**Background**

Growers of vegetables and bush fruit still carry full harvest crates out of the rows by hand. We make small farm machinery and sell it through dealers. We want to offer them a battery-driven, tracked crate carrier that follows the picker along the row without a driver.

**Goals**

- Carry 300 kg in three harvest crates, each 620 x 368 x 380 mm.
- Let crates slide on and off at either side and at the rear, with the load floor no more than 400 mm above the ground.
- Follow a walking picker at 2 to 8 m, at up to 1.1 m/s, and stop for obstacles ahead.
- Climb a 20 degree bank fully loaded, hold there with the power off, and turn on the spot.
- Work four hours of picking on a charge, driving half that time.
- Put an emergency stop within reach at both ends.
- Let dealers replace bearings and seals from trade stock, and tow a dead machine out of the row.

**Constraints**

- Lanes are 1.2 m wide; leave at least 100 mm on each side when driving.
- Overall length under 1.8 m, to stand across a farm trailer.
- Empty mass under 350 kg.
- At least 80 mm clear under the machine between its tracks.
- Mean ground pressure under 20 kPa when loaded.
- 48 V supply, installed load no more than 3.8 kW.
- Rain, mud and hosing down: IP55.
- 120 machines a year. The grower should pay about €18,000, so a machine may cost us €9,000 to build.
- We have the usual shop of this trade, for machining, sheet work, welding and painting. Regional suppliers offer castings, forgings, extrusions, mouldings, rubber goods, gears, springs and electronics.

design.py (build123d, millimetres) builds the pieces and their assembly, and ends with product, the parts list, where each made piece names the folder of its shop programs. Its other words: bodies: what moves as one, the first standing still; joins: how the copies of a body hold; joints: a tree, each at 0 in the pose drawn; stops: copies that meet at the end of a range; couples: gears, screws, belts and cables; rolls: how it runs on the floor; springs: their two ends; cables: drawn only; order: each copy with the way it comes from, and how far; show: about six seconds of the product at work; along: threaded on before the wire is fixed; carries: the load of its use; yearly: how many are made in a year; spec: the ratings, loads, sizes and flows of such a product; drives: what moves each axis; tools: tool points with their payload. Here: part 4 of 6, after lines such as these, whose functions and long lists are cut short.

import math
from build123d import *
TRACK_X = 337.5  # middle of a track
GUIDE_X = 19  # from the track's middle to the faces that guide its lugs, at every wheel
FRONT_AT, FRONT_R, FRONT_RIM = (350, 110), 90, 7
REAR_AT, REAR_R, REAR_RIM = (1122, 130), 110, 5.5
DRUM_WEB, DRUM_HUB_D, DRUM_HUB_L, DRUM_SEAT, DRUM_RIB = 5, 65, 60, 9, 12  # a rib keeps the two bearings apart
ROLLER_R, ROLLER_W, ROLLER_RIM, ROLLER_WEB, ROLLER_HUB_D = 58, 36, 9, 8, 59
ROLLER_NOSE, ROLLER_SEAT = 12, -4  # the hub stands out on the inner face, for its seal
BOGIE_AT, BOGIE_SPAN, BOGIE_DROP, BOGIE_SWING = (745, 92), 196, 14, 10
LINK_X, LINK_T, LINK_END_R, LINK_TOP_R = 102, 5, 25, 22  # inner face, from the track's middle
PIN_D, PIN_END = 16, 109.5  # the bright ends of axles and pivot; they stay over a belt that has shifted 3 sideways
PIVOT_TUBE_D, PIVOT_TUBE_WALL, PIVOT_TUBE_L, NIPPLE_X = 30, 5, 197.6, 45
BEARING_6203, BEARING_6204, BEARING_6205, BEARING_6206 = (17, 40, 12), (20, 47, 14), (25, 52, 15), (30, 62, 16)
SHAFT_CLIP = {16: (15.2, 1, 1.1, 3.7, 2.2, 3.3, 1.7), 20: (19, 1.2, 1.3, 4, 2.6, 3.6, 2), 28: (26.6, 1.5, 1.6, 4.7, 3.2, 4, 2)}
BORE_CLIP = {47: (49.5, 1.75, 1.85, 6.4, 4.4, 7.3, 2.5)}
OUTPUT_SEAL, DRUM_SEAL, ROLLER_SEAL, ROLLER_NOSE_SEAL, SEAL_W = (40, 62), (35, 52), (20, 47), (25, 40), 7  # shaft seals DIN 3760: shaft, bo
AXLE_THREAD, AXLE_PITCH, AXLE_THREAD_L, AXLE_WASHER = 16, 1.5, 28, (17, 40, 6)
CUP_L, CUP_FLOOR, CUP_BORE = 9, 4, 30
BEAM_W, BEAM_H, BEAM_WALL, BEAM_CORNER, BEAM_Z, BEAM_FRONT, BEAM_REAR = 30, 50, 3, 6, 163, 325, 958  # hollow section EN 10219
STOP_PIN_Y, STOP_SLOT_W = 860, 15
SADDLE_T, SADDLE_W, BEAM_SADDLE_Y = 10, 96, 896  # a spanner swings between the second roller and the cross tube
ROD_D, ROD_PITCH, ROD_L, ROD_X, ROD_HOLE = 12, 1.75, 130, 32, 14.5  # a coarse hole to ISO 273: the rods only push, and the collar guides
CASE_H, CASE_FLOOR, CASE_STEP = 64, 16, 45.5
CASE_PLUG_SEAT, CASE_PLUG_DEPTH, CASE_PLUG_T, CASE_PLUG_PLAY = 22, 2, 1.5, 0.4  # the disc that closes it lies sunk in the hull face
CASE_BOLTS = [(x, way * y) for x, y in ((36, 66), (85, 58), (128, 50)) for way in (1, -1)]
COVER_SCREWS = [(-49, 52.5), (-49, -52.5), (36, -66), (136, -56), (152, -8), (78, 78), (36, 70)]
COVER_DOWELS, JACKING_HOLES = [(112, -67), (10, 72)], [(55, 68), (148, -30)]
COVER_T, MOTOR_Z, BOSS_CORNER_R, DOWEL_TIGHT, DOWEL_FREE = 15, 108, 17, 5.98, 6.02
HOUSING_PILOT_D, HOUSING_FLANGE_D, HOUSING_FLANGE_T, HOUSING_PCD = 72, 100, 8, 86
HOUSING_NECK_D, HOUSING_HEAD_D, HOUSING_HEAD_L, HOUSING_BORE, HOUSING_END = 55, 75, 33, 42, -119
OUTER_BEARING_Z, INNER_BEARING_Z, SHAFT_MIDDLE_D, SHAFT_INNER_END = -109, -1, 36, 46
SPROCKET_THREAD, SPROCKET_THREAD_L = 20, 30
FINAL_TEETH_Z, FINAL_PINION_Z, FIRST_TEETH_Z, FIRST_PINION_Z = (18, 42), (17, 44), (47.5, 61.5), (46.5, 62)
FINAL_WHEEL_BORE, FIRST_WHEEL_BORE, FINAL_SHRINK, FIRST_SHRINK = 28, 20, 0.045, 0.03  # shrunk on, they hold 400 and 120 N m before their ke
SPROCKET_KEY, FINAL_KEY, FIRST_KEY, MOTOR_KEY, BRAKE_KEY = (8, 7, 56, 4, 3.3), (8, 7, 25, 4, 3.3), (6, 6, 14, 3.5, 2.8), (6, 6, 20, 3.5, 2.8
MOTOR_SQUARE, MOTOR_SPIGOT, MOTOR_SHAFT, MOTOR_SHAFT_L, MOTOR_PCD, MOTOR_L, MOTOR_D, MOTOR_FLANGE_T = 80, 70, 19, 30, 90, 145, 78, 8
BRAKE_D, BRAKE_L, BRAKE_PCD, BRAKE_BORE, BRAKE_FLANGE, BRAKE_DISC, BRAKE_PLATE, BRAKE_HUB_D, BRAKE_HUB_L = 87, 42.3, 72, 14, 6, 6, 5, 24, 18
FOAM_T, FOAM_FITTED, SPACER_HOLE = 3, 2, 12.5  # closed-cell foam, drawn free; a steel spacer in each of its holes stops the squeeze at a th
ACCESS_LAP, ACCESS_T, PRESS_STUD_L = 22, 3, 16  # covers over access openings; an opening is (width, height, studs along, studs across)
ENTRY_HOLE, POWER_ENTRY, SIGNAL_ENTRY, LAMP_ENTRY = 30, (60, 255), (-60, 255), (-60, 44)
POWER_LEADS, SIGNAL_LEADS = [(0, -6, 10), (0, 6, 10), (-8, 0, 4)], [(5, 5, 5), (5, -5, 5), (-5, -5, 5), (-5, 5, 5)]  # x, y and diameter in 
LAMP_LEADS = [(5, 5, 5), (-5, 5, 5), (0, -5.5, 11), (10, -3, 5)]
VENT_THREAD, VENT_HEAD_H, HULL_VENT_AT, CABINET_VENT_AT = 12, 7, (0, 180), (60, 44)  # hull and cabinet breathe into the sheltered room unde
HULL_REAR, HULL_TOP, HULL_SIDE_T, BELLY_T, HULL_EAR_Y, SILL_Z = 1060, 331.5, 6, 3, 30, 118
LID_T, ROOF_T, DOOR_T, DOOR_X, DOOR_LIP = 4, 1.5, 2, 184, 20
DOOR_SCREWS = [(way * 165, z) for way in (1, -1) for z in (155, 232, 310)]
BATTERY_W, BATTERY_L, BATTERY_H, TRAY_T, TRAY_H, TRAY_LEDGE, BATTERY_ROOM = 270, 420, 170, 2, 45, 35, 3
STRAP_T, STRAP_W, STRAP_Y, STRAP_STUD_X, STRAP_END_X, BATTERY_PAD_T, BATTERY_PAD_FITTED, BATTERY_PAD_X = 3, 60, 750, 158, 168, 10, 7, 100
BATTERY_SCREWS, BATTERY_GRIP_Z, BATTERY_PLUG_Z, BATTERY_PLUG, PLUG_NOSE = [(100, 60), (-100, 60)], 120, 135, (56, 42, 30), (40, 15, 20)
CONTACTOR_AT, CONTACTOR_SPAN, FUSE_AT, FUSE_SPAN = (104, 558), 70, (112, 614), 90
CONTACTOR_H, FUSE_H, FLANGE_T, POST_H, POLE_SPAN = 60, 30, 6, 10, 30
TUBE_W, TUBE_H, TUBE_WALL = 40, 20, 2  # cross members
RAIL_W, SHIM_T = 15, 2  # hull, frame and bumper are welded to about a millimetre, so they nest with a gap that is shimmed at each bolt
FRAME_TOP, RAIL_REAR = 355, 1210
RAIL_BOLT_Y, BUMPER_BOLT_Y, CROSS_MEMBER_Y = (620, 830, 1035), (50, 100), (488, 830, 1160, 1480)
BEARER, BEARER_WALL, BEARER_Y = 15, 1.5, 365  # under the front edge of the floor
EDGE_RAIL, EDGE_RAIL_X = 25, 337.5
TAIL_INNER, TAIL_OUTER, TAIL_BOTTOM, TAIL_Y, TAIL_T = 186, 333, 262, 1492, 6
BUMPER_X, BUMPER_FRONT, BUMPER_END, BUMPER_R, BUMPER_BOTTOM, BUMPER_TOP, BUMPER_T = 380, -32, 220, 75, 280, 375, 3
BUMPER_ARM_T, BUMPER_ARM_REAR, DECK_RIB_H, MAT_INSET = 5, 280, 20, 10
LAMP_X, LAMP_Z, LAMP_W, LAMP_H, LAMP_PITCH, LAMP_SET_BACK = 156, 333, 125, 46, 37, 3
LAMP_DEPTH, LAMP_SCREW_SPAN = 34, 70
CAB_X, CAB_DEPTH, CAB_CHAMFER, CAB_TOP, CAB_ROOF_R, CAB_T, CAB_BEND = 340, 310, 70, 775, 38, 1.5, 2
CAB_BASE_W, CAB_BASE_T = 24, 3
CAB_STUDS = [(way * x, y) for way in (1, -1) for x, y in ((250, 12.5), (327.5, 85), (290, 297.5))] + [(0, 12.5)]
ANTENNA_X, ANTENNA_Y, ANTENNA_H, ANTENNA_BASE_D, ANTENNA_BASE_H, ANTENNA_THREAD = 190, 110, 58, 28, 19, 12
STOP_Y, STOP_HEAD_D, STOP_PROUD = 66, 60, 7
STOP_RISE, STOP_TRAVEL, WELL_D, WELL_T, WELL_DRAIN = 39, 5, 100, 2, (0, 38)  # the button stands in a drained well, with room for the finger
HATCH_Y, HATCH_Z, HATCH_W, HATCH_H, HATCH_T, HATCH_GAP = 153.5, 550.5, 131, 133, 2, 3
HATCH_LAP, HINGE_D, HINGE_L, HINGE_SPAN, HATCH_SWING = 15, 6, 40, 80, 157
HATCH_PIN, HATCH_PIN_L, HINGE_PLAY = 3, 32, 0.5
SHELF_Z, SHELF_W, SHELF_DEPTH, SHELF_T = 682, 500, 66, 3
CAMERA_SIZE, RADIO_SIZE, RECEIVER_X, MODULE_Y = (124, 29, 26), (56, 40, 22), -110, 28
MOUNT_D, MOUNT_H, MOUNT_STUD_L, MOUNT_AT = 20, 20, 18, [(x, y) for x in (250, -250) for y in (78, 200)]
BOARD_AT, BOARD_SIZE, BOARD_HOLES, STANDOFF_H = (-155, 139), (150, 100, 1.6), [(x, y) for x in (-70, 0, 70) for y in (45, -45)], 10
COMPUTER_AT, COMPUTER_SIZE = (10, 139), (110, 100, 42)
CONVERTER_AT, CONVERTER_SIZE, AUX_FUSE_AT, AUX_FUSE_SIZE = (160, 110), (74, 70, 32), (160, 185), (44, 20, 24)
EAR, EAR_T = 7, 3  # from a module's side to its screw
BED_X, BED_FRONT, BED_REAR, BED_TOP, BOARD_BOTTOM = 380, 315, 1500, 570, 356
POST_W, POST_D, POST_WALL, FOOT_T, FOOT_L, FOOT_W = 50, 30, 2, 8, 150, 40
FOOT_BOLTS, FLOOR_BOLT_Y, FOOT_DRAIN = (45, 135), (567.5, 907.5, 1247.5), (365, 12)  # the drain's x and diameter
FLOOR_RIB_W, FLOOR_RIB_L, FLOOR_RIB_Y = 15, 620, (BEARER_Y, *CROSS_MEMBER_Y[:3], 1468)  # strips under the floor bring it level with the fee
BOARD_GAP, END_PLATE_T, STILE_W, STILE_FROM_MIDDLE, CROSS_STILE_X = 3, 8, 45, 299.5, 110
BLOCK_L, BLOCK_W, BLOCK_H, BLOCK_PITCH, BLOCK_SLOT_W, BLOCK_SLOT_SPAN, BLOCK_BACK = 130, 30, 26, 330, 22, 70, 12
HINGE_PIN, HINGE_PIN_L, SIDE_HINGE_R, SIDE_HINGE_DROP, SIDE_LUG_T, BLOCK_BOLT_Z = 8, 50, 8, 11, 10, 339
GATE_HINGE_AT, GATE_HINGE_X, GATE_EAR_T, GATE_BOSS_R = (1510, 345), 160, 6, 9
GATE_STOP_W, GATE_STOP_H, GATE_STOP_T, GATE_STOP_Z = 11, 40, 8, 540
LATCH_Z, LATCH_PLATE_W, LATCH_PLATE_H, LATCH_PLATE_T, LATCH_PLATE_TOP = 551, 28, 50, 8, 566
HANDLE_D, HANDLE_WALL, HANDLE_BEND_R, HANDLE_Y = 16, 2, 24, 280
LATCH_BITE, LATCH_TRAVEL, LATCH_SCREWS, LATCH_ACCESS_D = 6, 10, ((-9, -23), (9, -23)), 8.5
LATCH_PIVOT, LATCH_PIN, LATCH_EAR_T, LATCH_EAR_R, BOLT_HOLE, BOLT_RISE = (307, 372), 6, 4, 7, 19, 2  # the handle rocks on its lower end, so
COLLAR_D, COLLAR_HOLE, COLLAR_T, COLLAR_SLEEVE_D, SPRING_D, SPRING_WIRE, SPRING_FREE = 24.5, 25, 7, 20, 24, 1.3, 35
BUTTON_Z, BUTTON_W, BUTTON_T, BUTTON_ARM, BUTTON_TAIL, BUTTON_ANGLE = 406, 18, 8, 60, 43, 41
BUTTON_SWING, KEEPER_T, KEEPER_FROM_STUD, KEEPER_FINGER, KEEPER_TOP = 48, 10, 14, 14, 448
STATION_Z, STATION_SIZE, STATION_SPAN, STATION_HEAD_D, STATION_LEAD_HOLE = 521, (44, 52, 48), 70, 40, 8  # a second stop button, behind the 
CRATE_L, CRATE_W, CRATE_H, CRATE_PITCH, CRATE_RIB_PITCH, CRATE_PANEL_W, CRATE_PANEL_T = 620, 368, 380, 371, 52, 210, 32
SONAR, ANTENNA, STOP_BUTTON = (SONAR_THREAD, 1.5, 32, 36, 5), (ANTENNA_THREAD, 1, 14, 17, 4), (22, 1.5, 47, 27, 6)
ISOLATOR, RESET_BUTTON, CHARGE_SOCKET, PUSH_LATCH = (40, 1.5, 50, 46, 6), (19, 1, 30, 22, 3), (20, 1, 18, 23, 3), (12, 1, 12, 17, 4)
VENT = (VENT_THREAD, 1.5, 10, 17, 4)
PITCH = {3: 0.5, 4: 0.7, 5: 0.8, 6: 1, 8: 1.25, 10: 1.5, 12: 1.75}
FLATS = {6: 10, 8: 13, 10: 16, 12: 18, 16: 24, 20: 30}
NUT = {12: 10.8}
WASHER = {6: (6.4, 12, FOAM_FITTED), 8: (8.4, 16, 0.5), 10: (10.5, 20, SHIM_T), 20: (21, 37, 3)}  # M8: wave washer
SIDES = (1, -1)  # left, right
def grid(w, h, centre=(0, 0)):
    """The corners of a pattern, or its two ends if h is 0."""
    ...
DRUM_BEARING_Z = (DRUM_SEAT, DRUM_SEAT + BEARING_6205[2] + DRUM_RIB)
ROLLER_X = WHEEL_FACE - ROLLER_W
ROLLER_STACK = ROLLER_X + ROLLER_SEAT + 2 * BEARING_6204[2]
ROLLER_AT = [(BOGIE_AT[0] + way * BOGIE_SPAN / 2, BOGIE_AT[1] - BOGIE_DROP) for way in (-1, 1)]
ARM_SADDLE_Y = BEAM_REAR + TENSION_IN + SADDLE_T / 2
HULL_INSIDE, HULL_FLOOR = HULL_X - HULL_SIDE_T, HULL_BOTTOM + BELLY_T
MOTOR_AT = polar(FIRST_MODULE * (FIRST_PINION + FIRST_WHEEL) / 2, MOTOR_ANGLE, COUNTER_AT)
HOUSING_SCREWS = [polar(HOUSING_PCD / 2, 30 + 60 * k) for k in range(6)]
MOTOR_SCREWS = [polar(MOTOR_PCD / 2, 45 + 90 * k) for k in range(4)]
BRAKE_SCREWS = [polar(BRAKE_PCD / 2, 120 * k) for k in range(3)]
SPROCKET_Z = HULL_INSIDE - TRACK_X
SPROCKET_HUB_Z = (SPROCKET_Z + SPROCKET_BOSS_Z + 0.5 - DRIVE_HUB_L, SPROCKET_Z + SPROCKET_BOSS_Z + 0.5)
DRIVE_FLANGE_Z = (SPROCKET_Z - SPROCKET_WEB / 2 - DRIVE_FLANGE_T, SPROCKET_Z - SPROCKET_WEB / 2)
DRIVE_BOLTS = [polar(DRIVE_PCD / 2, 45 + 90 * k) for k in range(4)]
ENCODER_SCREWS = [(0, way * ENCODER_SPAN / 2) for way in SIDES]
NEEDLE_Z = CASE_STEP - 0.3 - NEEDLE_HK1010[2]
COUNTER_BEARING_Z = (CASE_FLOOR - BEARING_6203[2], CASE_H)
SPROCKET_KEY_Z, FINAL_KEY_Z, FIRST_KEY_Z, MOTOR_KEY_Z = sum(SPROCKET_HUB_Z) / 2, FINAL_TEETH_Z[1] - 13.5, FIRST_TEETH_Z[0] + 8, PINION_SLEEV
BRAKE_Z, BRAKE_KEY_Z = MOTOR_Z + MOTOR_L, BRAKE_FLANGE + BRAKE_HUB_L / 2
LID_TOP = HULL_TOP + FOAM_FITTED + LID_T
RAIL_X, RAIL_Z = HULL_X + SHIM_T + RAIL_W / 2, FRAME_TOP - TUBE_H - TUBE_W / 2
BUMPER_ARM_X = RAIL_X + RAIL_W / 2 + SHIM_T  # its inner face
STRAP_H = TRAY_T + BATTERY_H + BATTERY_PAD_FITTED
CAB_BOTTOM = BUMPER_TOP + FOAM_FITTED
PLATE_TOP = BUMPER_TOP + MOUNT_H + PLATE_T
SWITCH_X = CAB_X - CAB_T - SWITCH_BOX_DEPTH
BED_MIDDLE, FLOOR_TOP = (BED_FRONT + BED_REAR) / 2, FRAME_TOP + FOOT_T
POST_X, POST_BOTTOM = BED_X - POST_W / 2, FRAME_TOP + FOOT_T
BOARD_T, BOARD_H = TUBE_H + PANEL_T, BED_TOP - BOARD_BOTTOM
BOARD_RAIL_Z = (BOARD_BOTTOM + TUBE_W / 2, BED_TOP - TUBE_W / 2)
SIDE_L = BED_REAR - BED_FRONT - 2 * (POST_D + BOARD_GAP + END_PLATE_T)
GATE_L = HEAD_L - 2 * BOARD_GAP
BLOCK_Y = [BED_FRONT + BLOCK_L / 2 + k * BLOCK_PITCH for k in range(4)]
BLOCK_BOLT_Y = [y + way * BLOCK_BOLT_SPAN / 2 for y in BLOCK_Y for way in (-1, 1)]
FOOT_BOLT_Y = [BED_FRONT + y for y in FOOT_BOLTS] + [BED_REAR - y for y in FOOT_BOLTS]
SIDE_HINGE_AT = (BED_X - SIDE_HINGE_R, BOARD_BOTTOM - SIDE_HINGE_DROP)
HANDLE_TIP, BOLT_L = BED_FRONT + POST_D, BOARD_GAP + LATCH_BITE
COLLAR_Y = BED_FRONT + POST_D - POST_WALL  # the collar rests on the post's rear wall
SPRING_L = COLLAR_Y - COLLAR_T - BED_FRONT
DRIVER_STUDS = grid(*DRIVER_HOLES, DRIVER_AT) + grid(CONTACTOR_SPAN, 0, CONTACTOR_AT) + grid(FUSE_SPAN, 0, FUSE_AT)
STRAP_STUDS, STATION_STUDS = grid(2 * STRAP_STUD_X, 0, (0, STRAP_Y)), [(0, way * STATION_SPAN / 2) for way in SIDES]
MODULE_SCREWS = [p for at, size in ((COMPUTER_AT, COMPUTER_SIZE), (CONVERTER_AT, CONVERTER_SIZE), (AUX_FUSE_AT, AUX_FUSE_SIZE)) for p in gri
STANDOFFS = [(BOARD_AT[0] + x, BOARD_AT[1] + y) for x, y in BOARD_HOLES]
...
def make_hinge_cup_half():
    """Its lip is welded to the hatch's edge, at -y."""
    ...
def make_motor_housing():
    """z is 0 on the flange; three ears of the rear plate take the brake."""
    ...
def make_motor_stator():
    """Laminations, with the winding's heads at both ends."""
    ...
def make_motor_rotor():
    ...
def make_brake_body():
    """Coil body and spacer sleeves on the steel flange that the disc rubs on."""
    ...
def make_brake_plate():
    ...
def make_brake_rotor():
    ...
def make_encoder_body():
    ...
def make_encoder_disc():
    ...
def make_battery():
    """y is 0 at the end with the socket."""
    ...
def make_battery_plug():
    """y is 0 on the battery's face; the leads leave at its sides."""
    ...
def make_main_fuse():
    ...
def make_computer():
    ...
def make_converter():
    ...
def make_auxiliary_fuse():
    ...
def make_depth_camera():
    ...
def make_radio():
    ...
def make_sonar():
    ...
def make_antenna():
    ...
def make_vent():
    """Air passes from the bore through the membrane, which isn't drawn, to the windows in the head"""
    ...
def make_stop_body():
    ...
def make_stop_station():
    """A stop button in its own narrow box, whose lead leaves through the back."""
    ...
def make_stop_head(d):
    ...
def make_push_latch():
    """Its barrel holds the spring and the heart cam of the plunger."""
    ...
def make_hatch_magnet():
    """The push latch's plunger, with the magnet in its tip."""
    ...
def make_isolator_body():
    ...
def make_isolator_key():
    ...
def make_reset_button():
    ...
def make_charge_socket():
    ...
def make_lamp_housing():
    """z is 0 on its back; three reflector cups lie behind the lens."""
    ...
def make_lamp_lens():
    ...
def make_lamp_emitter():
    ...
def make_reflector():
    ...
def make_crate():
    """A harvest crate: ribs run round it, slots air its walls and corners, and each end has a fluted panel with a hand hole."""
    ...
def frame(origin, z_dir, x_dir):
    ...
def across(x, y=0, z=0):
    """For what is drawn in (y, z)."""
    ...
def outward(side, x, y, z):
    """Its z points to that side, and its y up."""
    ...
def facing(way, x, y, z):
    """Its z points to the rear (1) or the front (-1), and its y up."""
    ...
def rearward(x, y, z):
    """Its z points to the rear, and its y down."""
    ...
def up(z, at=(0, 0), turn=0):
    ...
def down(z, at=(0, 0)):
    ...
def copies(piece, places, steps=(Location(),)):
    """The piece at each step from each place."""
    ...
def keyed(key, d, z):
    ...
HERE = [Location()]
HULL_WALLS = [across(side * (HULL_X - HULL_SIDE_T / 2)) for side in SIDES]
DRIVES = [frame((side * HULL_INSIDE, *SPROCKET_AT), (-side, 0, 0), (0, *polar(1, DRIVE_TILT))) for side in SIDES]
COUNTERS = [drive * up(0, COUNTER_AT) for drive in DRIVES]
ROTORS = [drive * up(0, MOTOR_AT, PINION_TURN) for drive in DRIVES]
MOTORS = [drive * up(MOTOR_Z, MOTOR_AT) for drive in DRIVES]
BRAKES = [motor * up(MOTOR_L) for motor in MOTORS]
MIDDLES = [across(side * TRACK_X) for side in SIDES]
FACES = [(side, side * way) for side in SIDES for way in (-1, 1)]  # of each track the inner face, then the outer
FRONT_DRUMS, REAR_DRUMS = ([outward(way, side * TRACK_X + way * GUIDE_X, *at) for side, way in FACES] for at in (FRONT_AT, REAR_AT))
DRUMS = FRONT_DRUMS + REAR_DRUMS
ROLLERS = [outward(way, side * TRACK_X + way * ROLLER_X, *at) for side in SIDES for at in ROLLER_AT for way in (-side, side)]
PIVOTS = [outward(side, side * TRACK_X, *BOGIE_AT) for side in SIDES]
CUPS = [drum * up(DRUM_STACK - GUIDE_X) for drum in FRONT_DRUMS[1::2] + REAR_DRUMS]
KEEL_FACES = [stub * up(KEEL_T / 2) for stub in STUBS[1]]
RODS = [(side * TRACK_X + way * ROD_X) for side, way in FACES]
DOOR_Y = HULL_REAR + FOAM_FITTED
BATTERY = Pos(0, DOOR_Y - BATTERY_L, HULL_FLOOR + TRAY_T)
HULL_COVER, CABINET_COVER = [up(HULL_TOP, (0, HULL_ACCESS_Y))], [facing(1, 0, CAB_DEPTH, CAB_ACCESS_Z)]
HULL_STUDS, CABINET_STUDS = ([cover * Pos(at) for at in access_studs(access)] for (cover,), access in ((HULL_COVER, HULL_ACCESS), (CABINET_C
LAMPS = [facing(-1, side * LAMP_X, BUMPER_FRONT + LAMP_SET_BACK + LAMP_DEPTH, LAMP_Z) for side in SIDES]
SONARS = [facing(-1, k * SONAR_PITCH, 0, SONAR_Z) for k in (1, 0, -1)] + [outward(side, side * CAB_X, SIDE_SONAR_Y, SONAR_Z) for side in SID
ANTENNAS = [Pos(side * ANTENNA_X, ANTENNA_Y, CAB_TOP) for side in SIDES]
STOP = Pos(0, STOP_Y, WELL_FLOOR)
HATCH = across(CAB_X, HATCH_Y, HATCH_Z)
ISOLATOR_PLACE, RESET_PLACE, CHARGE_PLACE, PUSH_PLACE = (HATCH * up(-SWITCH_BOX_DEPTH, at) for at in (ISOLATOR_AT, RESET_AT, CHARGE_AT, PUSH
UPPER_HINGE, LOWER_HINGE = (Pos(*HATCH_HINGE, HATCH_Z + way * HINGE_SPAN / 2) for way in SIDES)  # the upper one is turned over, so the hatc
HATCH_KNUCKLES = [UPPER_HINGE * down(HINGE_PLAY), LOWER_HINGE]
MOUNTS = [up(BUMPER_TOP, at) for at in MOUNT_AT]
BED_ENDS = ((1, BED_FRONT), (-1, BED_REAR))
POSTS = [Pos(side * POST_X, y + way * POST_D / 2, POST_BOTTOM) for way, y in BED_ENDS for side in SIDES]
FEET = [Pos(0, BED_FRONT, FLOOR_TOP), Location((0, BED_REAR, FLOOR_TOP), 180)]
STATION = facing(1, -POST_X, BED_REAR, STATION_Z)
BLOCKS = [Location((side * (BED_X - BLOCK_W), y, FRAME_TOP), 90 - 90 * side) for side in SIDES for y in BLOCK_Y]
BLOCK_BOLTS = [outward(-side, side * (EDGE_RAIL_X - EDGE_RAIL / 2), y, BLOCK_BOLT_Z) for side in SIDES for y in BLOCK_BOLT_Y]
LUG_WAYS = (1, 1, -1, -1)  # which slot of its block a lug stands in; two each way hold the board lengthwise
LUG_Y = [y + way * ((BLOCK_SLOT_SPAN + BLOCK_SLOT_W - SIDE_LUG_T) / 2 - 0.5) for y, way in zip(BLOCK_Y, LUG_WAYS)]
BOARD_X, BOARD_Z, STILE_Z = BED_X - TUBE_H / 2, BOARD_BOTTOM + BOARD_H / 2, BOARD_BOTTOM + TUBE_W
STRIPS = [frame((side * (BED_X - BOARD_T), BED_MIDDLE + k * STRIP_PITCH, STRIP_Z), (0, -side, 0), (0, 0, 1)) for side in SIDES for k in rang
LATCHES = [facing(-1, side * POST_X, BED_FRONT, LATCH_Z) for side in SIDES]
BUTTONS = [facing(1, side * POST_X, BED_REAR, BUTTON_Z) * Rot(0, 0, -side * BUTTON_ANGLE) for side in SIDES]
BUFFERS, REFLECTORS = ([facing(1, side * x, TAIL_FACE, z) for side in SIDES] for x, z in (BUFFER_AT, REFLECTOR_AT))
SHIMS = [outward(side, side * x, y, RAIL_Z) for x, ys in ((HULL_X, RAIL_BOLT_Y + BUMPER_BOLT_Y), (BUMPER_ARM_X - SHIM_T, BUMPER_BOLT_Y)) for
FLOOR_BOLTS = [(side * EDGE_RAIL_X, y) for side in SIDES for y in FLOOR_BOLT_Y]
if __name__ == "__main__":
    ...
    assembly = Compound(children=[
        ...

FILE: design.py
        *copies(make_main_fuse(), [up(HULL_FLOOR, FUSE_AT)]),  # Main fuse
        *copies(make_lock_nut(6), [up(HULL_FLOOR + FLANGE_T, at) for at in DRIVER_STUDS]),  # Floor stud nut
        *copies(make_battery(), [BATTERY]),  # Battery
        *copies(make_battery_plug(), [BATTERY], [up(BATTERY_PLUG_Z)]),  # Battery plug
        *copies(make_battery_strap(), [Pos(0, STRAP_Y, HULL_FLOOR)]),  # Battery strap
        *copies(make_battery_pad(), [Pos(side * BATTERY_PAD_X, STRAP_Y, HULL_FLOOR + STRAP_H - BATTERY_PAD_T) for side in SIDES]),  # Battery pad
        *copies(make_lock_nut(6), [up(HULL_FLOOR + STRAP_T, at) for at in STRAP_STUDS]),  # Strap nut
        *copies(make_door_gasket(), [facing(1, 0, HULL_REAR, 0)]),  # Door gasket
        *copies(make_ring(*WASHER[6]), [facing(1, x, HULL_REAR, z) for x, z in DOOR_SCREWS]),  # Door spacer
        *copies(make_battery_door(), [Pos(0, DOOR_Y, 0)]),  # Battery door
        *copies(make_button_screw(6, 10), [facing(1, x, DOOR_Y + DOOR_T, z) for x, z in DOOR_SCREWS]),  # Door screw
        *copies(make_button_screw(8, 16), [BATTERY], [facing(1, x, BATTERY_L + DOOR_T, z) for x, z in BATTERY_SCREWS]),  # Battery screw
        *copies(make_hull_cover_gasket(), HULL_COVER),  # Hull cover gasket
        *copies(make_ring(*WASHER[6]), HULL_STUDS),  # Hull cover spacer
        *copies(make_hull_cover(), HULL_COVER, [up(FOAM_FITTED)]),  # Hull cover
        *copies(make_lock_nut(6), HULL_STUDS, [up(FOAM_FITTED + ACCESS_T)]),  # Hull cover nut
        *copies(make_slot_filler(), HULL_WALLS),  # Slot filler
        *copies(make_slot_sealant(), HULL_WALLS),  # Slot sealant
        *copies(make_lid_gasket(), [up(HULL_TOP)]),  # Lid gasket
        *copies(make_ring(*WASHER[6]), [up(HULL_TOP, at) for at in LID_SCREWS]),  # Lid spacer
        *copies(make_hull_lid(), [up(HULL_TOP + FOAM_FITTED)]),  # Hull lid
        *copies(make_cable_entry(LID_T, POWER_LEADS), [up(LID_TOP, POWER_ENTRY)]),  # Lid power entry
        *copies(make_cable_entry(LID_T, SIGNAL_LEADS), [up(LID_TOP, SIGNAL_ENTRY)]),  # Lid signal entry
        *copies(make_vent(), [up(LID_TOP, HULL_VENT_AT), down(BUMPER_TOP - BUMPER_T, CABINET_VENT_AT)]),  # Membrane vent
        *copies(make_panel_nut(VENT), [down(LID_TOP - LID_T, HULL_VENT_AT), up(BUMPER_TOP, CABINET_VENT_AT)]),  # Vent nut
        *copies(make_button_screw(6, 12), [up(LID_TOP, at) for at in LID_SCREWS]),  # Lid screw

        *copies(make_gear_case(), DRIVES),  # Gear case
        *copies(make_case_plug(), COUNTERS, [down(CASE_PLUG_DEPTH)]),  # Case plug
        *copies(make_needle_bearing(), DRIVES, [up(NEEDLE_Z, MOTOR_AT)]),  # Pinion bearing
        *copies(make_gear_cover(), DRIVES, [up(CASE_H)]),  # Gear cover
        *copies(make_dowel(6, 16), DRIVES, [up(CASE_H - 8, at) for at in COVER_DOWELS]),  # Cover dowel
        *copies(make_cap_screw(6, 20), DRIVES, [up(CASE_H + COVER_T - 7, at) for at in COVER_SCREWS]),  # Cover screw
        *copies(make_axle_housing(), DRIVES),  # Axle housing
        *copies(make_cap_screw(6, 20), DRIVES, [down(-HOUSING_FLANGE_T, at) for at in HOUSING_SCREWS]),  # Housing screw
        *copies(make_hexagon_bolt(8, 20), DRIVES, [down(-HULL_SIDE_T, at) for at in CASE_BOLTS]),  # Case bolt with thread lock
        *copies(make_output_shaft(), DRIVES),  # Output shaft
        *copies(make_grooved_ring(BEARING_6206), DRIVES, [up(OUTER_BEARING_Z), up(INNER_BEARING_Z)]),  # Output bearing inner ring
        *copies(make_sliding_ring(BEARING_6206), DRIVES, [up(OUTER_BEARING_Z), up(INNER_BEARING_Z)]),  # Output bearing outer ring
        *copies(make_shaft_seal(*OUTPUT_SEAL), DRIVES, [up(HOUSING_END + 1)]),  # Shaft seal
        *copies(make_seal_sleeve(), DRIVES),  # Seal sleeve
        *copies(make_key(SPROCKET_KEY), DRIVES, [keyed(*OUTPUT_KEYS[0])]),  # Sprocket key
        *copies(make_drive_hub(), DRIVES),  # Drive hub
        *copies(make_sprocket(), DRIVES, [up(SPROCKET_Z)]),  # Sprocket
        *copies(make_hexagon_bolt(10, 25), DRIVES, [down(DRIVE_FLANGE_Z[0], at) for at in DRIVE_BOLTS]),  # Sprocket bolt
        *copies(make_ring(*WASHER[20]), DRIVES, [down(SPROCKET_HUB_Z[0])]),  # Sprocket washer
        *copies(make_lock_nut(SPROCKET_THREAD), DRIVES, [down(SPROCKET_HUB_Z[0] - WASHER[20][2])]),  # Sprocket nut
        *copies(make_key(FINAL_KEY), DRIVES, [keyed(*OUTPUT_KEYS[1])]),  # Output gear key
        *copies(make_output_gear(), DRIVES),  # Output gear
        *copies(make_circlip(SHAFT_CLIP, FINAL_WHEEL_BORE), DRIVES, [up(FINAL_TEETH_Z[1])]),  # Output gear circlip
        *copies(make_countershaft(), COUNTERS),  # Countershaft
        *copies(make_inner_ring(BEARING_6203), COUNTERS, [up(z) for z in COUNTER_BEARING_Z]),  # Countershaft bearing inner ring
        *copies(make_outer_ring(BEARING_6203), COUNTERS, [up(z) for z in COUNTER_BEARING_Z]),  # Countershaft bearing outer ring
        *copies(make_key(FIRST_KEY), COUNTERS, [keyed(FIRST_KEY, FIRST_WHEEL_BORE, FIRST_KEY_Z)]),  # First gear key
        *copies(make_first_gear(), COUNTERS),  # First gear
        *copies(make_motor_pinion(), ROTORS),  # Motor pinion
        *copies(make_key(MOTOR_KEY), ROTORS, [keyed(MOTOR_KEY, MOTOR_SHAFT, MOTOR_KEY_Z)]),  # Pinion key
        *copies(make_threaded_rod(5, 5), ROTORS, [Location((-MOTOR_SHAFT / 2 - 5, 0, MOTOR_KEY_Z), (0, -90, 0))]),  # Pinion set screw
        *copies(make_motor_housing(), MOTORS),  # Motor housing
        *copies(make_motor_stator(), MOTORS),  # Motor stator
        *copies(make_motor_rotor(), ROTORS, [up(MOTOR_Z)]),  # Motor rotor
        *copies(make_cap_screw(6, 20), MOTORS, [up(MOTOR_FLANGE_T, at) for at in MOTOR_SCREWS]),  # Motor screw
        *copies(make_key(BRAKE_KEY), ROTORS, [keyed(BRAKE_KEY, BRAKE_BORE, BRAKE_Z + BRAKE_KEY_Z)]),  # Brake key
        *copies(make_brake_body(), BRAKES),  # Brake body
        *copies(make_brake_plate(), BRAKES),  # Brake plate
        *copies(make_brake_rotor(), ROTORS, [up(BRAKE_Z + BRAKE_FLANGE)]),  # Brake rotor
        *copies(make_cap_screw(4, 50), BRAKES, [up(BRAKE_L, at) for at in BRAKE_SCREWS]),  # Brake screw
        *copies(make_encoder_body(), BRAKES, [up(BRAKE_L)]),  # Encoder body
        *copies(make_encoder_disc(), ROTORS, [up(BRAKE_Z + BRAKE_L)]),  # Encoder disc
        *copies(make_cap_screw(3, 8), BRAKES, [up(BRAKE_L + EAR_T, at) for at in ENCODER_SCREWS]),  # Encoder screw

        *copies(make_track(), MIDDLES),  # Track
        *copies(make_track_beam(), [rearward(side * TRACK_X, BEAM_FRONT, BEAM_Z) for side in SIDES]),  # Track beam
        *copies(make_keel(), MIDDLES),  # Keel
        *copies(make_axle_eye(), MIDDLES, [up(0, at) for at in (FRONT_AT, REAR_AT)]),  # Axle eye
        *copies(make_pivot_tube(), PIVOTS),  # Pivot tube
        *copies(make_beam_lug(), [facing(-1, side * TRACK_X, BEAM_SADDLE_Y, BEAM_Z) for side in SIDES]),  # Beam lug
        *copies(make_beam_collar(), [facing(-1, side * TRACK_X, BEAM_REAR, BEAM_Z) for side in SIDES]),  # Beam collar
        *copies(make_flanged_bush(), PIVOTS, [up(PIVOT_TUBE_L / 2), down(-PIVOT_TUBE_L / 2)]),  # Pivot bush
        *copies(make_grease_nipple(), PIVOTS, [Location((0, PIVOT_TUBE_D / 2, NIPPLE_X), (-90, 0, 0))]),  # Grease nipple
        *copies(make_tension_arm(), MIDDLES),  # Tension arm
        *copies(make_arm_lug(), [facing(-1, side * TRACK_X, ARM_SADDLE_Y, BEAM_Z) for side in SIDES]),  # Arm lug
        *copies(make_spring_pin(HINGE_PIN, BEAM_W), MIDDLES, [up(0, (STOP_PIN_Y, BEAM_Z))]),  # Tensioner stop pin
        *copies(make_threaded_rod(ROD_D, ROD_L), [facing(1, x, ARM_SADDLE_Y + SADDLE_T / 2, BEAM_Z) for x in RODS]),  # Tension rod
        *copies(make_lock_nut(ROD_D), [facing(1, x, BEAM_SADDLE_Y + SADDLE_T / 2, BEAM_Z) for x in RODS]),  # Tension nut
        *copies(make_nut(ROD_D, FLATS[ROD_D], NUT[ROD_D]), [facing(-1, x, ARM_SADDLE_Y - SADDLE_T / 2, BEAM_Z) for x in RODS]),  # Rod jam nut
        *copies(make_idler_axle(), MIDDLES, [up(0, REAR_AT)]),  # Idler axle
        *copies(make_front_drum(), FRONT_DRUMS),  # Front drum
        *copies(make_rear_drum(), REAR_DRUMS),  # Rear drum
        *copies(make_inner_ring(BEARING_6205), DRUMS, [up(z) for z in DRUM_BEARING_Z]),  # Drum bearing inner ring
        *copies(make_outer_ring(BEARING_6205), DRUMS, [up(z) for z in DRUM_BEARING_Z]),  # Drum bearing outer ring
        *copies(make_bearing_spacer(), DRUMS, [up(DRUM_BEARING_Z[1] - DRUM_RIB)]),  # Bearing spacer
        *copies(make_shaft_seal(*DRUM_SEAL), DRUMS, [up(1), down(DRUM_HUB_L - 1)]),  # Drum seal
        *copies(make_seal_cup(), CUPS),  # Seal cup
        *copies(make_axle_washer(), KEEL_FACES),  # Axle washer
        *copies(make_lock_nut(AXLE_THREAD), [cup * up(CUP_FLOOR) for cup in CUPS] + [face * up(AXLE_WASHER[2]) for face in KEEL_FACES]),  # Axle nut
        *copies(make_bogie_pin(), PIVOTS),  # Bogie pin
        *copies(make_bogie_link(), [across(side * TRACK_X + way * (LINK_X + LINK_T / 2), *BOGIE_AT) for side, way in FACES]),  # Bogie link
        *copies(make_roller_axle(), MIDDLES, [up(0, at) for at in ROLLER_AT]),  # Roller axle
        *copies(make_circlip(SHAFT_CLIP, PIN_D), [outward(way, side * TRACK_X + way * (LINK_X + LINK_T), *at) for side, way in FACES for at in (BOGIE_AT, *ROLLER_AT)]),  # Link circlip
        *copies(make_roller(), ROLLERS),  # Roller
        *copies(make_inner_ring(BEARING_6204), ROLLERS, [up(ROLLER_SEAT + k * BEARING_6204[2]) for k in (0, 1)]),  # Roller bearing inner ring
        *copies(make_outer_ring(BEARING_6204), ROLLERS, [up(ROLLER_SEAT + k * BEARING_6204[2]) for k in (0, 1)]),  # Roller bearing outer ring
        *copies(make_circlip(BORE_CLIP, 47), ROLLERS, [up(ROLLER_STACK - ROLLER_X)]),  # Roller circlip
        *copies(make_circlip(SHAFT_CLIP, 20), ROLLERS, [up(ROLLER_STACK - ROLLER_X)]),  # Roller axle circlip
        *copies(make_shaft_seal(*ROLLER_SEAL), ROLLERS, [down(ROLLER_W - 1)]),  # Outer roller seal
        *copies(make_shaft_seal(*ROLLER_NOSE_SEAL), ROLLERS, [up(0.5 - ROLLER_NOSE)]),  # Inner roller seal
        *copies(make_guide_wheel(), ROLLERS, [up(GUIDE_X - ROLLER_X)]),  # Guide wheel

        *copies(make_frame_rail(), [rearward(side * RAIL_X, HULL_EAR_Y, RAIL_Z) for side in SIDES]),  # Frame rail
        *copies(make_cross_member(), [across(0, y, FRAME_TOP - TUBE_H / 2) for y in CROSS_MEMBER_Y]),  # Cross member
        *copies(make_floor_bearer(), [across(0, BEARER_Y, FRAME_TOP - BEARER / 2)]),  # Floor bearer
        *copies(make_edge_rail(), [rearward(side * EDGE_RAIL_X, BED_FRONT, FRAME_TOP - EDGE_RAIL / 2) for side in SIDES]),  # Edge rail
        *copies(make_rail_sleeve(), [across(side * RAIL_X, y, RAIL_Z) for side in SIDES for y in RAIL_BOLT_Y + BUMPER_BOLT_Y]),  # Rail sleeve

        *copies(make_floor_boss(), [Pos(side * EDGE_RAIL_X, y, FRAME_TOP - EDGE_RAIL / 2) for side in SIDES for y in (*FOOT_BOLT_Y, *FLOOR_BOLT_Y)]),  # Floor boss
        *copies(make_block_sleeve(), [across(side * EDGE_RAIL_X, y, BLOCK_BOLT_Z) for side in SIDES for y in BLOCK_BOLT_Y]),  # Block sleeve
        *copies(make_tail_plate(), [facing(-side, 0, TAIL_Y, 0) for side in SIDES]),  # Tail plate
        *copies(make_gate_ear(), [across(side * GATE_HINGE_X + way * (SIDE_LUG_T + GATE_EAR_T + 1) / 2) for side, way in FACES]),  # Gate ear
        *copies(make_buffer_stud(TAIL_T), BUFFERS),  # Gate buffer stud
        *copies(make_buffer_rubber(), BUFFERS),  # Gate buffer
        *copies(make_reflector(), REFLECTORS),  # Reflector
        *copies(make_ring(*WASHER[10]), SHIMS),  # Shim washer
        *copies(make_hexagon_bolt(10, 35), [outward(side, side * (RAIL_X + RAIL_W / 2), y, RAIL_Z) for side in SIDES for y in RAIL_BOLT_Y]),  # Rail bolt
        *copies(make_bumper(), HERE),  # Bumper
        *copies(make_deck(), [up(BUMPER_TOP)]),  # Deck
        *copies(make_deck_rib(), [facing(-1, 0, BUMPER_ARM_REAR, BUMPER_TOP - BUMPER_T)]),  # Deck rib
        *copies(make_bumper_arm(), [across(side * (BUMPER_ARM_X + BUMPER_ARM_T / 2)) for side in SIDES]),  # Bumper arm
        *copies(make_lamp_plate(), LAMPS, [up(-BUMPER_T)]),  # Lamp plate
        *copies(make_lamp_housing(), LAMPS),  # Lamp housing
        *copies(make_lamp_lens(), LAMPS),  # Lamp lens
        *copies(make_lamp_emitter(), LAMPS, [up(LAMP_DEPTH - 11, (k * LAMP_PITCH, 0)) for k in (-1, 0, 1)]),  # Lamp emitter
        *copies(make_button_screw(6, 12), LAMPS, [down(-BUMPER_T, at) for at in grid(LAMP_SCREW_SPAN, 0)]),  # Lamp screw
        *copies(make_cable_entry(BUMPER_T, POWER_LEADS), [up(BUMPER_TOP, POWER_ENTRY)]),  # Deck power entry
        *copies(make_cable_entry(BUMPER_T, SIGNAL_LEADS), [up(BUMPER_TOP, SIGNAL_ENTRY)]),  # Deck signal entry
        *copies(make_cable_entry(BUMPER_T, LAMP_LEADS), [up(BUMPER_TOP, LAMP_ENTRY)]),  # Deck lamp entry
        *copies(make_hexagon_bolt(10, 45), [outward(side, side * (BUMPER_ARM_X + BUMPER_ARM_T), y, RAIL_Z) for side in SIDES for y in BUMPER_BOLT_Y]),  # Bumper bolt
        *copies(make_deck_mat(), [up(BUMPER_TOP)]),  # Deck mat

        *copies(make_buffer_stud(MOUNT_STUD_L), MOUNTS),  # Mount stud
        *copies(make_mount_rubber(), MOUNTS),  # Mount rubber
        *copies(make_mount_socket(), MOUNTS),  # Mount socket
        *copies(make_lock_nut(6), MOUNTS, [down(-BUMPER_T)]),  # Mount nut
        *copies(make_electronics_plate(), [up(PLATE_TOP)]),  # Electronics plate
        *copies(make_button_screw(6, 10), [up(PLATE_TOP, at) for at in MOUNT_AT]),  # Plate screw
        *copies(make_standoff(), [up(PLATE_TOP, at) for at in STANDOFFS]),  # Standoff
        *copies(make_controller_board(), [up(PLATE_TOP + STANDOFF_H, BOARD_AT)]),  # Controller board
        *copies(make_cap_screw(3, 6), [up(PLATE_TOP + STANDOFF_H + BOARD_SIZE[2], at) for at in STANDOFFS]),  # Board screw
        *copies(make_computer(), [up(PLATE_TOP, COMPUTER_AT)]),  # Computer
        *copies(make_converter(), [up(PLATE_TOP, CONVERTER_AT)]),  # Converter
        *copies(make_auxiliary_fuse(), [up(PLATE_TOP, AUX_FUSE_AT)]),  # Auxiliary fuse
        *copies(make_cap_screw(4, 8), [up(PLATE_TOP + EAR_T, at) for at in MODULE_SCREWS]),  # Module screw

        *copies(make_cabinet_shell(), HERE),  # Cabinet shell
        *copies(make_cabinet_brow(), HERE),  # Cabinet brow
        *copies(make_cabinet_roof(), HERE),  # Cabinet roof
        *copies(make_cabinet_base(), [up(CAB_BOTTOM)]),  # Cabinet base
        *copies(make_band_backing(), HERE),  # Band backing
        *copies(make_window_tape(), HERE),  # Window tape
        *copies(make_sensor_window(), HERE),  # Sensor window
        *copies(make_camera_shelf(), [up(SHELF_Z)]),  # Camera shelf
        *copies(make_depth_camera(), [Pos(0, MODULE_Y, SHELF_Z)]),  # Depth camera
        *copies(make_radio(), [Pos(side * ANTENNA_X, MODULE_Y, SHELF_Z) for side in SIDES]),  # Ranging radio
        *copies(make_radio(), [Pos(RECEIVER_X, MODULE_Y, SHELF_Z)]),  # Handset receiver
        *copies(make_cap_screw(4, 8), [down(SHELF_Z - SHELF_T, at) for at in SHELF_SCREWS]),  # Shelf screw
        *copies(make_sonar(), SONARS),  # Ultrasonic sensor
        *copies(make_panel_nut(SONAR), SONARS, [down(-CAB_T)]),  # Sensor nut
        *copies(make_antenna(), ANTENNAS),  # Antenna
        *copies(make_panel_nut(ANTENNA), ANTENNAS, [down(-CAB_T)]),  # Antenna nut
        *copies(make_stop_well(), [STOP]),  # Stop well
        *copies(make_well_floor(), [STOP]),  # Well floor
        *copies(make_drain_spigot(), [STOP], [up(0, WELL_DRAIN)]),  # Drain spigot
        *copies(make_stop_body(), [STOP]),  # Stop button body
        *copies(make_stop_head(STOP_HEAD_D), [STOP]),  # Stop button head
        *copies(make_panel_nut(STOP_BUTTON), [STOP], [down(-WELL_T)]),  # Stop button nut
        *copies(make_switch_box(), [across(SWITCH_X, HATCH_Y, HATCH_Z)]),  # Switch box
        *copies(make_isolator_body(), [ISOLATOR_PLACE]),  # Isolator body
        *copies(make_isolator_key(), [ISOLATOR_PLACE]),  # Isolator key
        *copies(make_panel_nut(ISOLATOR), [ISOLATOR_PLACE], [down(-CAB_T)]),  # Isolator nut
        *copies(make_reset_button(), [RESET_PLACE]),  # Reset button
        *copies(make_panel_nut(RESET_BUTTON), [RESET_PLACE], [down(-CAB_T)]),  # Reset button nut
        *copies(make_charge_socket(), [CHARGE_PLACE]),  # Charging socket
        *copies(make_panel_nut(CHARGE_SOCKET), [CHARGE_PLACE], [down(-CAB_T)]),  # Charging socket nut
        *copies(make_push_latch(), [PUSH_PLACE]),  # Push latch
        *copies(make_hatch_magnet(), [PUSH_PLACE]),  # Hatch magnet
        *copies(make_panel_nut(PUSH_LATCH), [PUSH_PLACE], [down(-CAB_T)]),  # Push latch nut
        *copies(make_hatch(), [HATCH], [up(HATCH_GAP)]),  # Hatch
        *copies(make_hinge_pin_half(), HATCH_KNUCKLES),  # Hinge pin half
        *copies(make_spring_pin(HATCH_PIN, HATCH_PIN_L), HATCH_KNUCKLES, [up((HATCH_PIN_L - HINGE_L) / 2)]),  # Hatch hinge pin
        *copies(make_hinge_cup_half(), [UPPER_HINGE * Rot(0, 180, 0), LOWER_HINGE]),  # Hinge cup half
        *copies(make_press_stud(), [down(CAB_BOTTOM + CAB_BASE_T, at) for at in CAB_STUDS]),  # Cabinet stud
        *copies(make_ring(*WASHER[6]), [up(BUMPER_TOP, at) for at in CAB_STUDS]),  # Cabinet spacer
        *copies(make_lock_nut(6), [down(BUMPER_TOP - BUMPER_T, at) for at in CAB_STUDS]),  # Cabinet nut
        *copies(make_press_stud(), CABINET_STUDS, [up(-CAB_T)]),  # Cabinet cover stud
        *copies(make_cabinet_cover_gasket(), CABINET_COVER),  # Cabinet cover gasket
        *copies(make_ring(*WASHER[6]), CABINET_STUDS),  # Cabinet cover spacer
        *copies(make_cabinet_cover(), CABINET_COVER, [up(FOAM_FITTED)]),  # Cabinet cover
        *copies(make_lock_nut(6), CABINET_STUDS, [up(FOAM_FITTED + ACCESS_T)]),  # Cabinet cover nut

        *copies(make_bed_floor(), [Pos(0, BED_MIDDLE, FLOOR_TOP)]),  # Bed floor
        *copies(make_floor_runner(), [up(FLOOR_TOP, (0, BED_MIDDLE), turn) for turn in (0, 180)]),  # Floor runner
        *copies(make_floor_rib(), [Pos(0, y, FRAME_TOP) for y in FLOOR_RIB_Y]),  # Floor rib
        *copies(make_countersunk_screw(8, 20), [up(FLOOR_TOP, at) for at in FLOOR_BOLTS]),  # Floor bolt
        *copies(make_post_foot(), FEET),  # Post foot
        *copies(make_mirrored_foot(), FEET),  # Mirrored foot
        *copies(make_countersunk_screw(8, 20), [up(POST_BOTTOM, (side * EDGE_RAIL_X, y)) for side in SIDES for y in FOOT_BOLT_Y]),  # Foot bolt
        *copies(make_front_post(), POSTS[:2]),  # Front post
        *copies(make_rear_post(), POSTS[2:3]),  # Rear post
        *copies(make_stop_post(), POSTS[3:]),  # Stop post
        *copies(make_foot_grommet(), [Pos(-FOOT_DRAIN[0], BED_REAR - POST_D / 2, FRAME_TOP)]),  # Foot grommet
        *copies(make_weld_stud(6, 16), [STATION], [up(0, at) for at in STATION_STUDS]),  # Station stud
        *copies(make_stop_station(), [STATION]),  # Stop station
        *copies(make_stop_head(STATION_HEAD_D), [STATION], [up(STATION_SIZE[2])]),  # Station button head
        *copies(make_lock_nut(6), [STATION], [up(FLANGE_T, at) for at in STATION_STUDS]),  # Station nut
        *copies(make_post_cap(), POSTS, [up(BED_TOP - POST_BOTTOM)]),  # Post cap
        *copies(make_headboard_rail(), [across(0, BED_FRONT + TUBE_H / 2, z) for z in BOARD_RAIL_Z]),  # Headboard rail
        *copies(make_tailgate_rail(), [across(0, BED_REAR - TUBE_H / 2, z) for z in BOARD_RAIL_Z]),  # Tailgate rail
        *copies(make_side_rail(), [rearward(side * BOARD_X, BED_MIDDLE, z) for side in SIDES for z in BOARD_RAIL_Z]),  # Side rail
        *copies(make_stile(), [up(STILE_Z, (side * BOARD_X, BED_MIDDLE + way * STILE_FROM_MIDDLE), 90) for side in SIDES for way in SIDES]
                + [up(STILE_Z, (side * CROSS_STILE_X, y + way * TUBE_H / 2)) for way, y in BED_ENDS for side in SIDES]
                + [up(STILE_Z, (side * (GATE_L - STILE_W) / 2, BED_REAR - TUBE_H / 2)) for side in SIDES]),  # Stile
        *copies(make_end_panel(), [facing(-way, 0, y + way * TUBE_H, BOARD_Z) for way, y in BED_ENDS]),  # End panel
        *copies(make_side_panel(), [outward(side, side * (BED_X - TUBE_H), BED_MIDDLE, BOARD_Z) for side in SIDES]),  # Side panel
        *copies(make_slide_strip(), STRIPS),  # Slide strip
        *copies(make_end_plate(), [facing(-side, 0, BED_MIDDLE - (SIDE_L + END_PLATE_T) / 2, 0) for side in SIDES]),  # End plate
        *copies(make_rear_end_plate(), [facing(-side, 0, BED_MIDDLE + (SIDE_L + END_PLATE_T) / 2, 0) for side in SIDES]),  # Rear end plate
        *copies(make_side_lug(), [facing(-side, side * SIDE_HINGE_AT[0], y, SIDE_HINGE_AT[1]) for side in SIDES for y in LUG_Y]),  # Side lug
        *copies(make_hinge_block(), BLOCKS),  # Hinge block
        *copies(make_cap_screw(6, 35), BLOCK_BOLTS),  # Block bolt
        *copies(make_spring_pin(HINGE_PIN, HINGE_PIN_L), [facing(1, side * SIDE_HINGE_AT[0], y + way * (BLOCK_L - HINGE_PIN_L) / 2, SIDE_HINGE_AT[1]) for side in SIDES for y, way in zip(BLOCK_Y, LUG_WAYS)]),  # Side hinge pin
        *copies(make_gate_lug(), [across(side * GATE_HINGE_X) for side in SIDES]),  # Gate lug
        *copies(make_spring_pin(HINGE_PIN, 24), [across(side * GATE_HINGE_X, *GATE_HINGE_AT) for side in SIDES]),  # Gate hinge pin
        *copies(make_latch_plate(), LATCHES),  # Latch plate
        *copies(make_button_screw(4, 8), LATCHES, [down(-POST_WALL, at) for at in LATCH_SCREWS]),  # Latch screw
        *copies(make_latch_handle(), [Pos(side * POST_X, HANDLE_TIP, LATCH_Z) for side in SIDES]),  # Latch handle
        *copies(make_latch_bolt(), [frame((side * POST_X, HANDLE_TIP, LATCH_Z), (0, 1, 0), (side, 0, 0)) for side in SIDES]),  # Latch bolt
        *copies(make_latch_collar(), LATCHES, [up(BED_FRONT - COLLAR_Y)]),  # Latch collar
        *copies(make_spring_pin(3, 24), [across(side * POST_X, COLLAR_Y - COLLAR_T / 2, LATCH_Z) for side in SIDES]),  # Collar pin
        *copies(make_latch_ear(), [across(side * POST_X + way * (HANDLE_D + LATCH_EAR_T + 1) / 2, *LATCH_PIVOT) for side, way in FACES]),  # Latch ear
        *copies(make_spring_pin(LATCH_PIN, 24), [across(side * POST_X, *LATCH_PIVOT) for side in SIDES]),  # Latch pivot pin
        *copies(make_latch_spring(), LATCHES, [up(-SPRING_L)]),  # Latch spring
        *copies(make_gate_keeper(), [across(side * (POST_X - KEEPER_FROM_STUD - KEEPER_T / 2), BED_REAR) for side in SIDES]),  # Gate keeper
        *copies(make_gate_stop(), [facing(-1, side * (BED_X - POST_W - GATE_STOP_W / 2), BED_REAR - BOARD_T, GATE_STOP_Z) for side in SIDES]),  # Gate stop
        *copies(make_weld_stud(8, 25), BUTTONS),  # Button stud
        *copies(make_ring(*WASHER[10]), BUTTONS),  # Button washer
        *copies(make_turn_button(), BUTTONS, [up(WASHER[10][2])]),  # Turn button
        *copies(make_ring(*WASHER[8]), BUTTONS, [up(WASHER[10][2] + BUTTON_T)]),  # Wave washer
        *copies(make_lock_nut(8), BUTTONS, [up(WASHER[10][2] + BUTTON_T + WASHER[8][2])]),  # Button nut
        *copies(make_crate(), [Pos(0, BED_MIDDLE + k * CRATE_PITCH, FLOOR_TOP) for k in (-1, 0, 1)]),  # Crate
    ])


# ================================================================ what each piece is
PINK, GREEN, BLACK, YELLOW, RUBBER = "#f9a79c paint", "#4ccf6e paint", "black paint", "#f2dc1e paint", "black rubber"
S235, S355, DC01, C45, GEAR_STEEL = "mild steel S235", "structural steel S355", "steel DC01", "steel C45", "case-hardening steel 16MnCr5"
MADE = [
    (S235, BLACK, "Hull belly, Hull side, Bolt pad, Hull tie, Hull roof, Bulkhead, Battery tray, Battery strap, Battery door, Slot filler, Latch handle, Turn button"),
    (S355, BLACK, "Cross tube, Front stub, Rear stub, Track beam, Keel, Axle eye, Pivot tube, Beam lug, Beam collar, Tension arm, Arm lug, Axle housing, Drive hub"),
    (S235, GREEN, "Frame rail, Cross member, Floor bearer, Edge rail, Rail sleeve, Floor boss, Block sleeve, Tail plate, Gate ear, Bumper, Deck, Deck rib, Bumper arm, Lamp plate"),
    (DC01, PINK, "Cabinet shell, Cabinet brow, Cabinet roof, Band backing, Switch box, End panel, Side panel"),
    (S235, PINK, "Cabinet base, Camera shelf, Stop well, Well floor, Drain spigot, Hatch, Front post, Rear post, Stop post, Post cap, Headboard rail, Tailgate rail, Side rail, Stile"),
    (S235, PINK, "End plate, Rear end plate, Slide strip, Gate lug, Latch plate, Latch ear, Gate keeper, Gate stop"),
    (S355, PINK, "Post foot, Mirrored foot, Side lug"),
    (S235, "zinc steel", "Case plug"),
    (S355, "zinc steel", "Bogie link, Axle washer"),
    (C45, "zinc steel", "Bogie pin, Roller axle, Idler axle, Seal cup, Bearing spacer, Latch collar, Latch bolt"),
    (C45, "steel", "Seal sleeve"),
    ("alloy steel 42CrMo4", "steel", "Output shaft"),
    (GEAR_STEEL, "steel", "Output gear, Countershaft, First gear, Motor pinion"),
    ("aluminium 6061-T6", "aluminium", "Gear case, Gear cover"),
    ("aluminium 6061-T6", PINK, "Hinge block"),
    ("aluminium 5052-H32", "aluminium", "Electronics plate"),
    ("aluminium 5052-H32", BLACK, "Hull lid, Hull cover"),
    ("aluminium 5052-H32", PINK, "Bed floor, Floor runner, Floor rib, Cabinet cover"),
    ("ductile iron", BLACK, "Sprocket, Front drum, Rear drum"),
    ("ductile iron", YELLOW, "Roller"),
    ("acetal (POM)", "black plastic", "Guide wheel"),
    ("foam", RUBBER, "Battery pad, Door gasket, Lid gasket, Hull cover gasket, Cabinet cover gasket, Deck mat"),  # closed-cell EPDM
    ("PC", "black plastic", "Sensor window"),
    ("spring steel", "zinc flake steel", "Latch spring"),
    ("FR4", "green plastic", "Controller board"),
]
STANDARD = {
    "ISO4762 M3x6": "Board screw", "ISO4762 M3x8": "Encoder screw", "ISO4762 M4x8": "Module screw, Shelf screw", "ISO4762 M4x50": "Brake screw",
    "ISO4762 M6x20": "Cover screw, Housing screw, Motor screw", "ISO4762 M6x35": "Block bolt", "ISO7380 M4x8": "Latch screw", "ISO7380 M6x10": "Door screw, Plate screw",
    "ISO7380 M6x12": "Lid screw, Lamp screw", "ISO7380 M8x16": "Battery screw", "ISO10642 M8x20": "Floor bolt, Foot bolt", "ISO4017 M8x20": "Case bolt with thread lock",
    "ISO4017 M10x25": "Sprocket bolt", "ISO4017 M10x35": "Rail bolt", "ISO4017 M10x45": "Bumper bolt", "ISO4026 M5x5": "Pinion set screw", "ROD M12x130": "Tension rod", "ISO4032 M12": "Rod jam nut",
    "ISO7040 M6": "Floor stud nut, Strap nut, Mount nut, Station nut, Hull cover nut, Cabinet nut, Cabinet cover nut", "ISO7040 M8": "Button nut", "ISO7040 M12": "Tension nut",
    "ISO10511 M16x1.5": "Axle nut", "ISO10511 M20x1.5": "Sprocket nut",
    "STUD M6x16": "Hull cover stud, Cabinet stud, Cabinet cover stud", "ISO7089 M10": "Shim washer", "ISO7089 M20": "Sprocket washer",
    "NYLON M10": "Button washer",  # a size up, to clear the weld stud's flange
    "DIN137 M8": "Wave washer", "ISO2338 6x16": "Cover dowel",
    **{f"BEARING {size}": f"{name} bearing inner ring, {name} bearing outer ring" for size, name in ((6203, "Countershaft"), (6204, "Roller"), (6205, "Drum"))},
}


def thread(male, d, z0, z1, at=(0, 0), pitch=None):
    return {"male": male, "d": d, "pitch": pitch or PITCH[d], "from": [*at, z0], "to": [*at, z1]}


def unit(bought, *parts):
    """A bought unit's parts: (name, material, finish, grams, threads ...)."""
    return {name: {"bought": bought, "material": material, "finish": finish, "grams": grams, **({"threads": threads} if threads else {})} for name, material, finish, grams, *threads in parts}


def fitting(bought, size, name, nut, material, finish, grams):
    """A panel fitting with its back nut."""
    d, pitch, length, flats, height = size
    return unit(bought, (name, material, finish, grams, thread(True, d, 0, -length, pitch=pitch))) | unit(f"panel nut M{d} x {pitch}", (nut, "brass", "nickel", round((0.87 * flats**2 - 0.79 * d**2) * height * 0.0085, 1), thread(False, d, 0, height, pitch=pitch)))


def shelf_threads(size):
    return [thread(False, 4, 0, 7, at) for at in grid(size[0] - 2 * EAR, 0)]


def seal_unit(name, seal, grams):
    return unit(f"rotary shaft seal {seal[0]} x {seal[1]} x {SEAL_W}, type AS, nbr", (name, "rubber", RUBBER, grams))


def key_unit(name, key):
    return unit("parallel key DIN6885 A {} x {} x {}, steel C45".format(*key), (name, C45, "steel", round(key[0] * key[1] * key[2] * 0.0074, 1)))


def clip_unit(name, table, d, grams):
    kind = "shaft circlip DIN 471" if table is SHAFT_CLIP else "bore circlip DIN 472"
    return unit("{} {} x {}, groove {} x {}".format(kind, d, table[d][1], table[d][0], table[d][2]), (name, "spring steel", "blackened steel", grams))


def pin_unit(name, d, length):
    return unit(f"slotted spring pin ISO 8752 {d} x {length}", (name, "spring steel", "blackened steel", round(0.0035 * d * d * length, 1)))


def entry_unit(name, t, leads):
    return unit(f"split push-in cable entry IP65, hole {ENTRY_HOLE}, panel {t}, for leads of " + ", ".join(str(d) for *_, d in leads), (name, "rubber", RUBBER, 7))


STEEL, PLASTIC = (S235, "zinc steel"), ("PA6", "black plastic")
PIECES = {name: {"folder": name.lower().replace(" ", "_"), "material": material, "finish": finish} for material, finish, names in MADE for name in names.split(", ")}
PIECES |= {name: {"bought": bought} | ({"finish": "zinc flake steel"} if bought.startswith(("ISO4", "ISO7", "ISO10", "ROD")) else {}) for bought, names in STANDARD.items() for name in names.split(", ")}
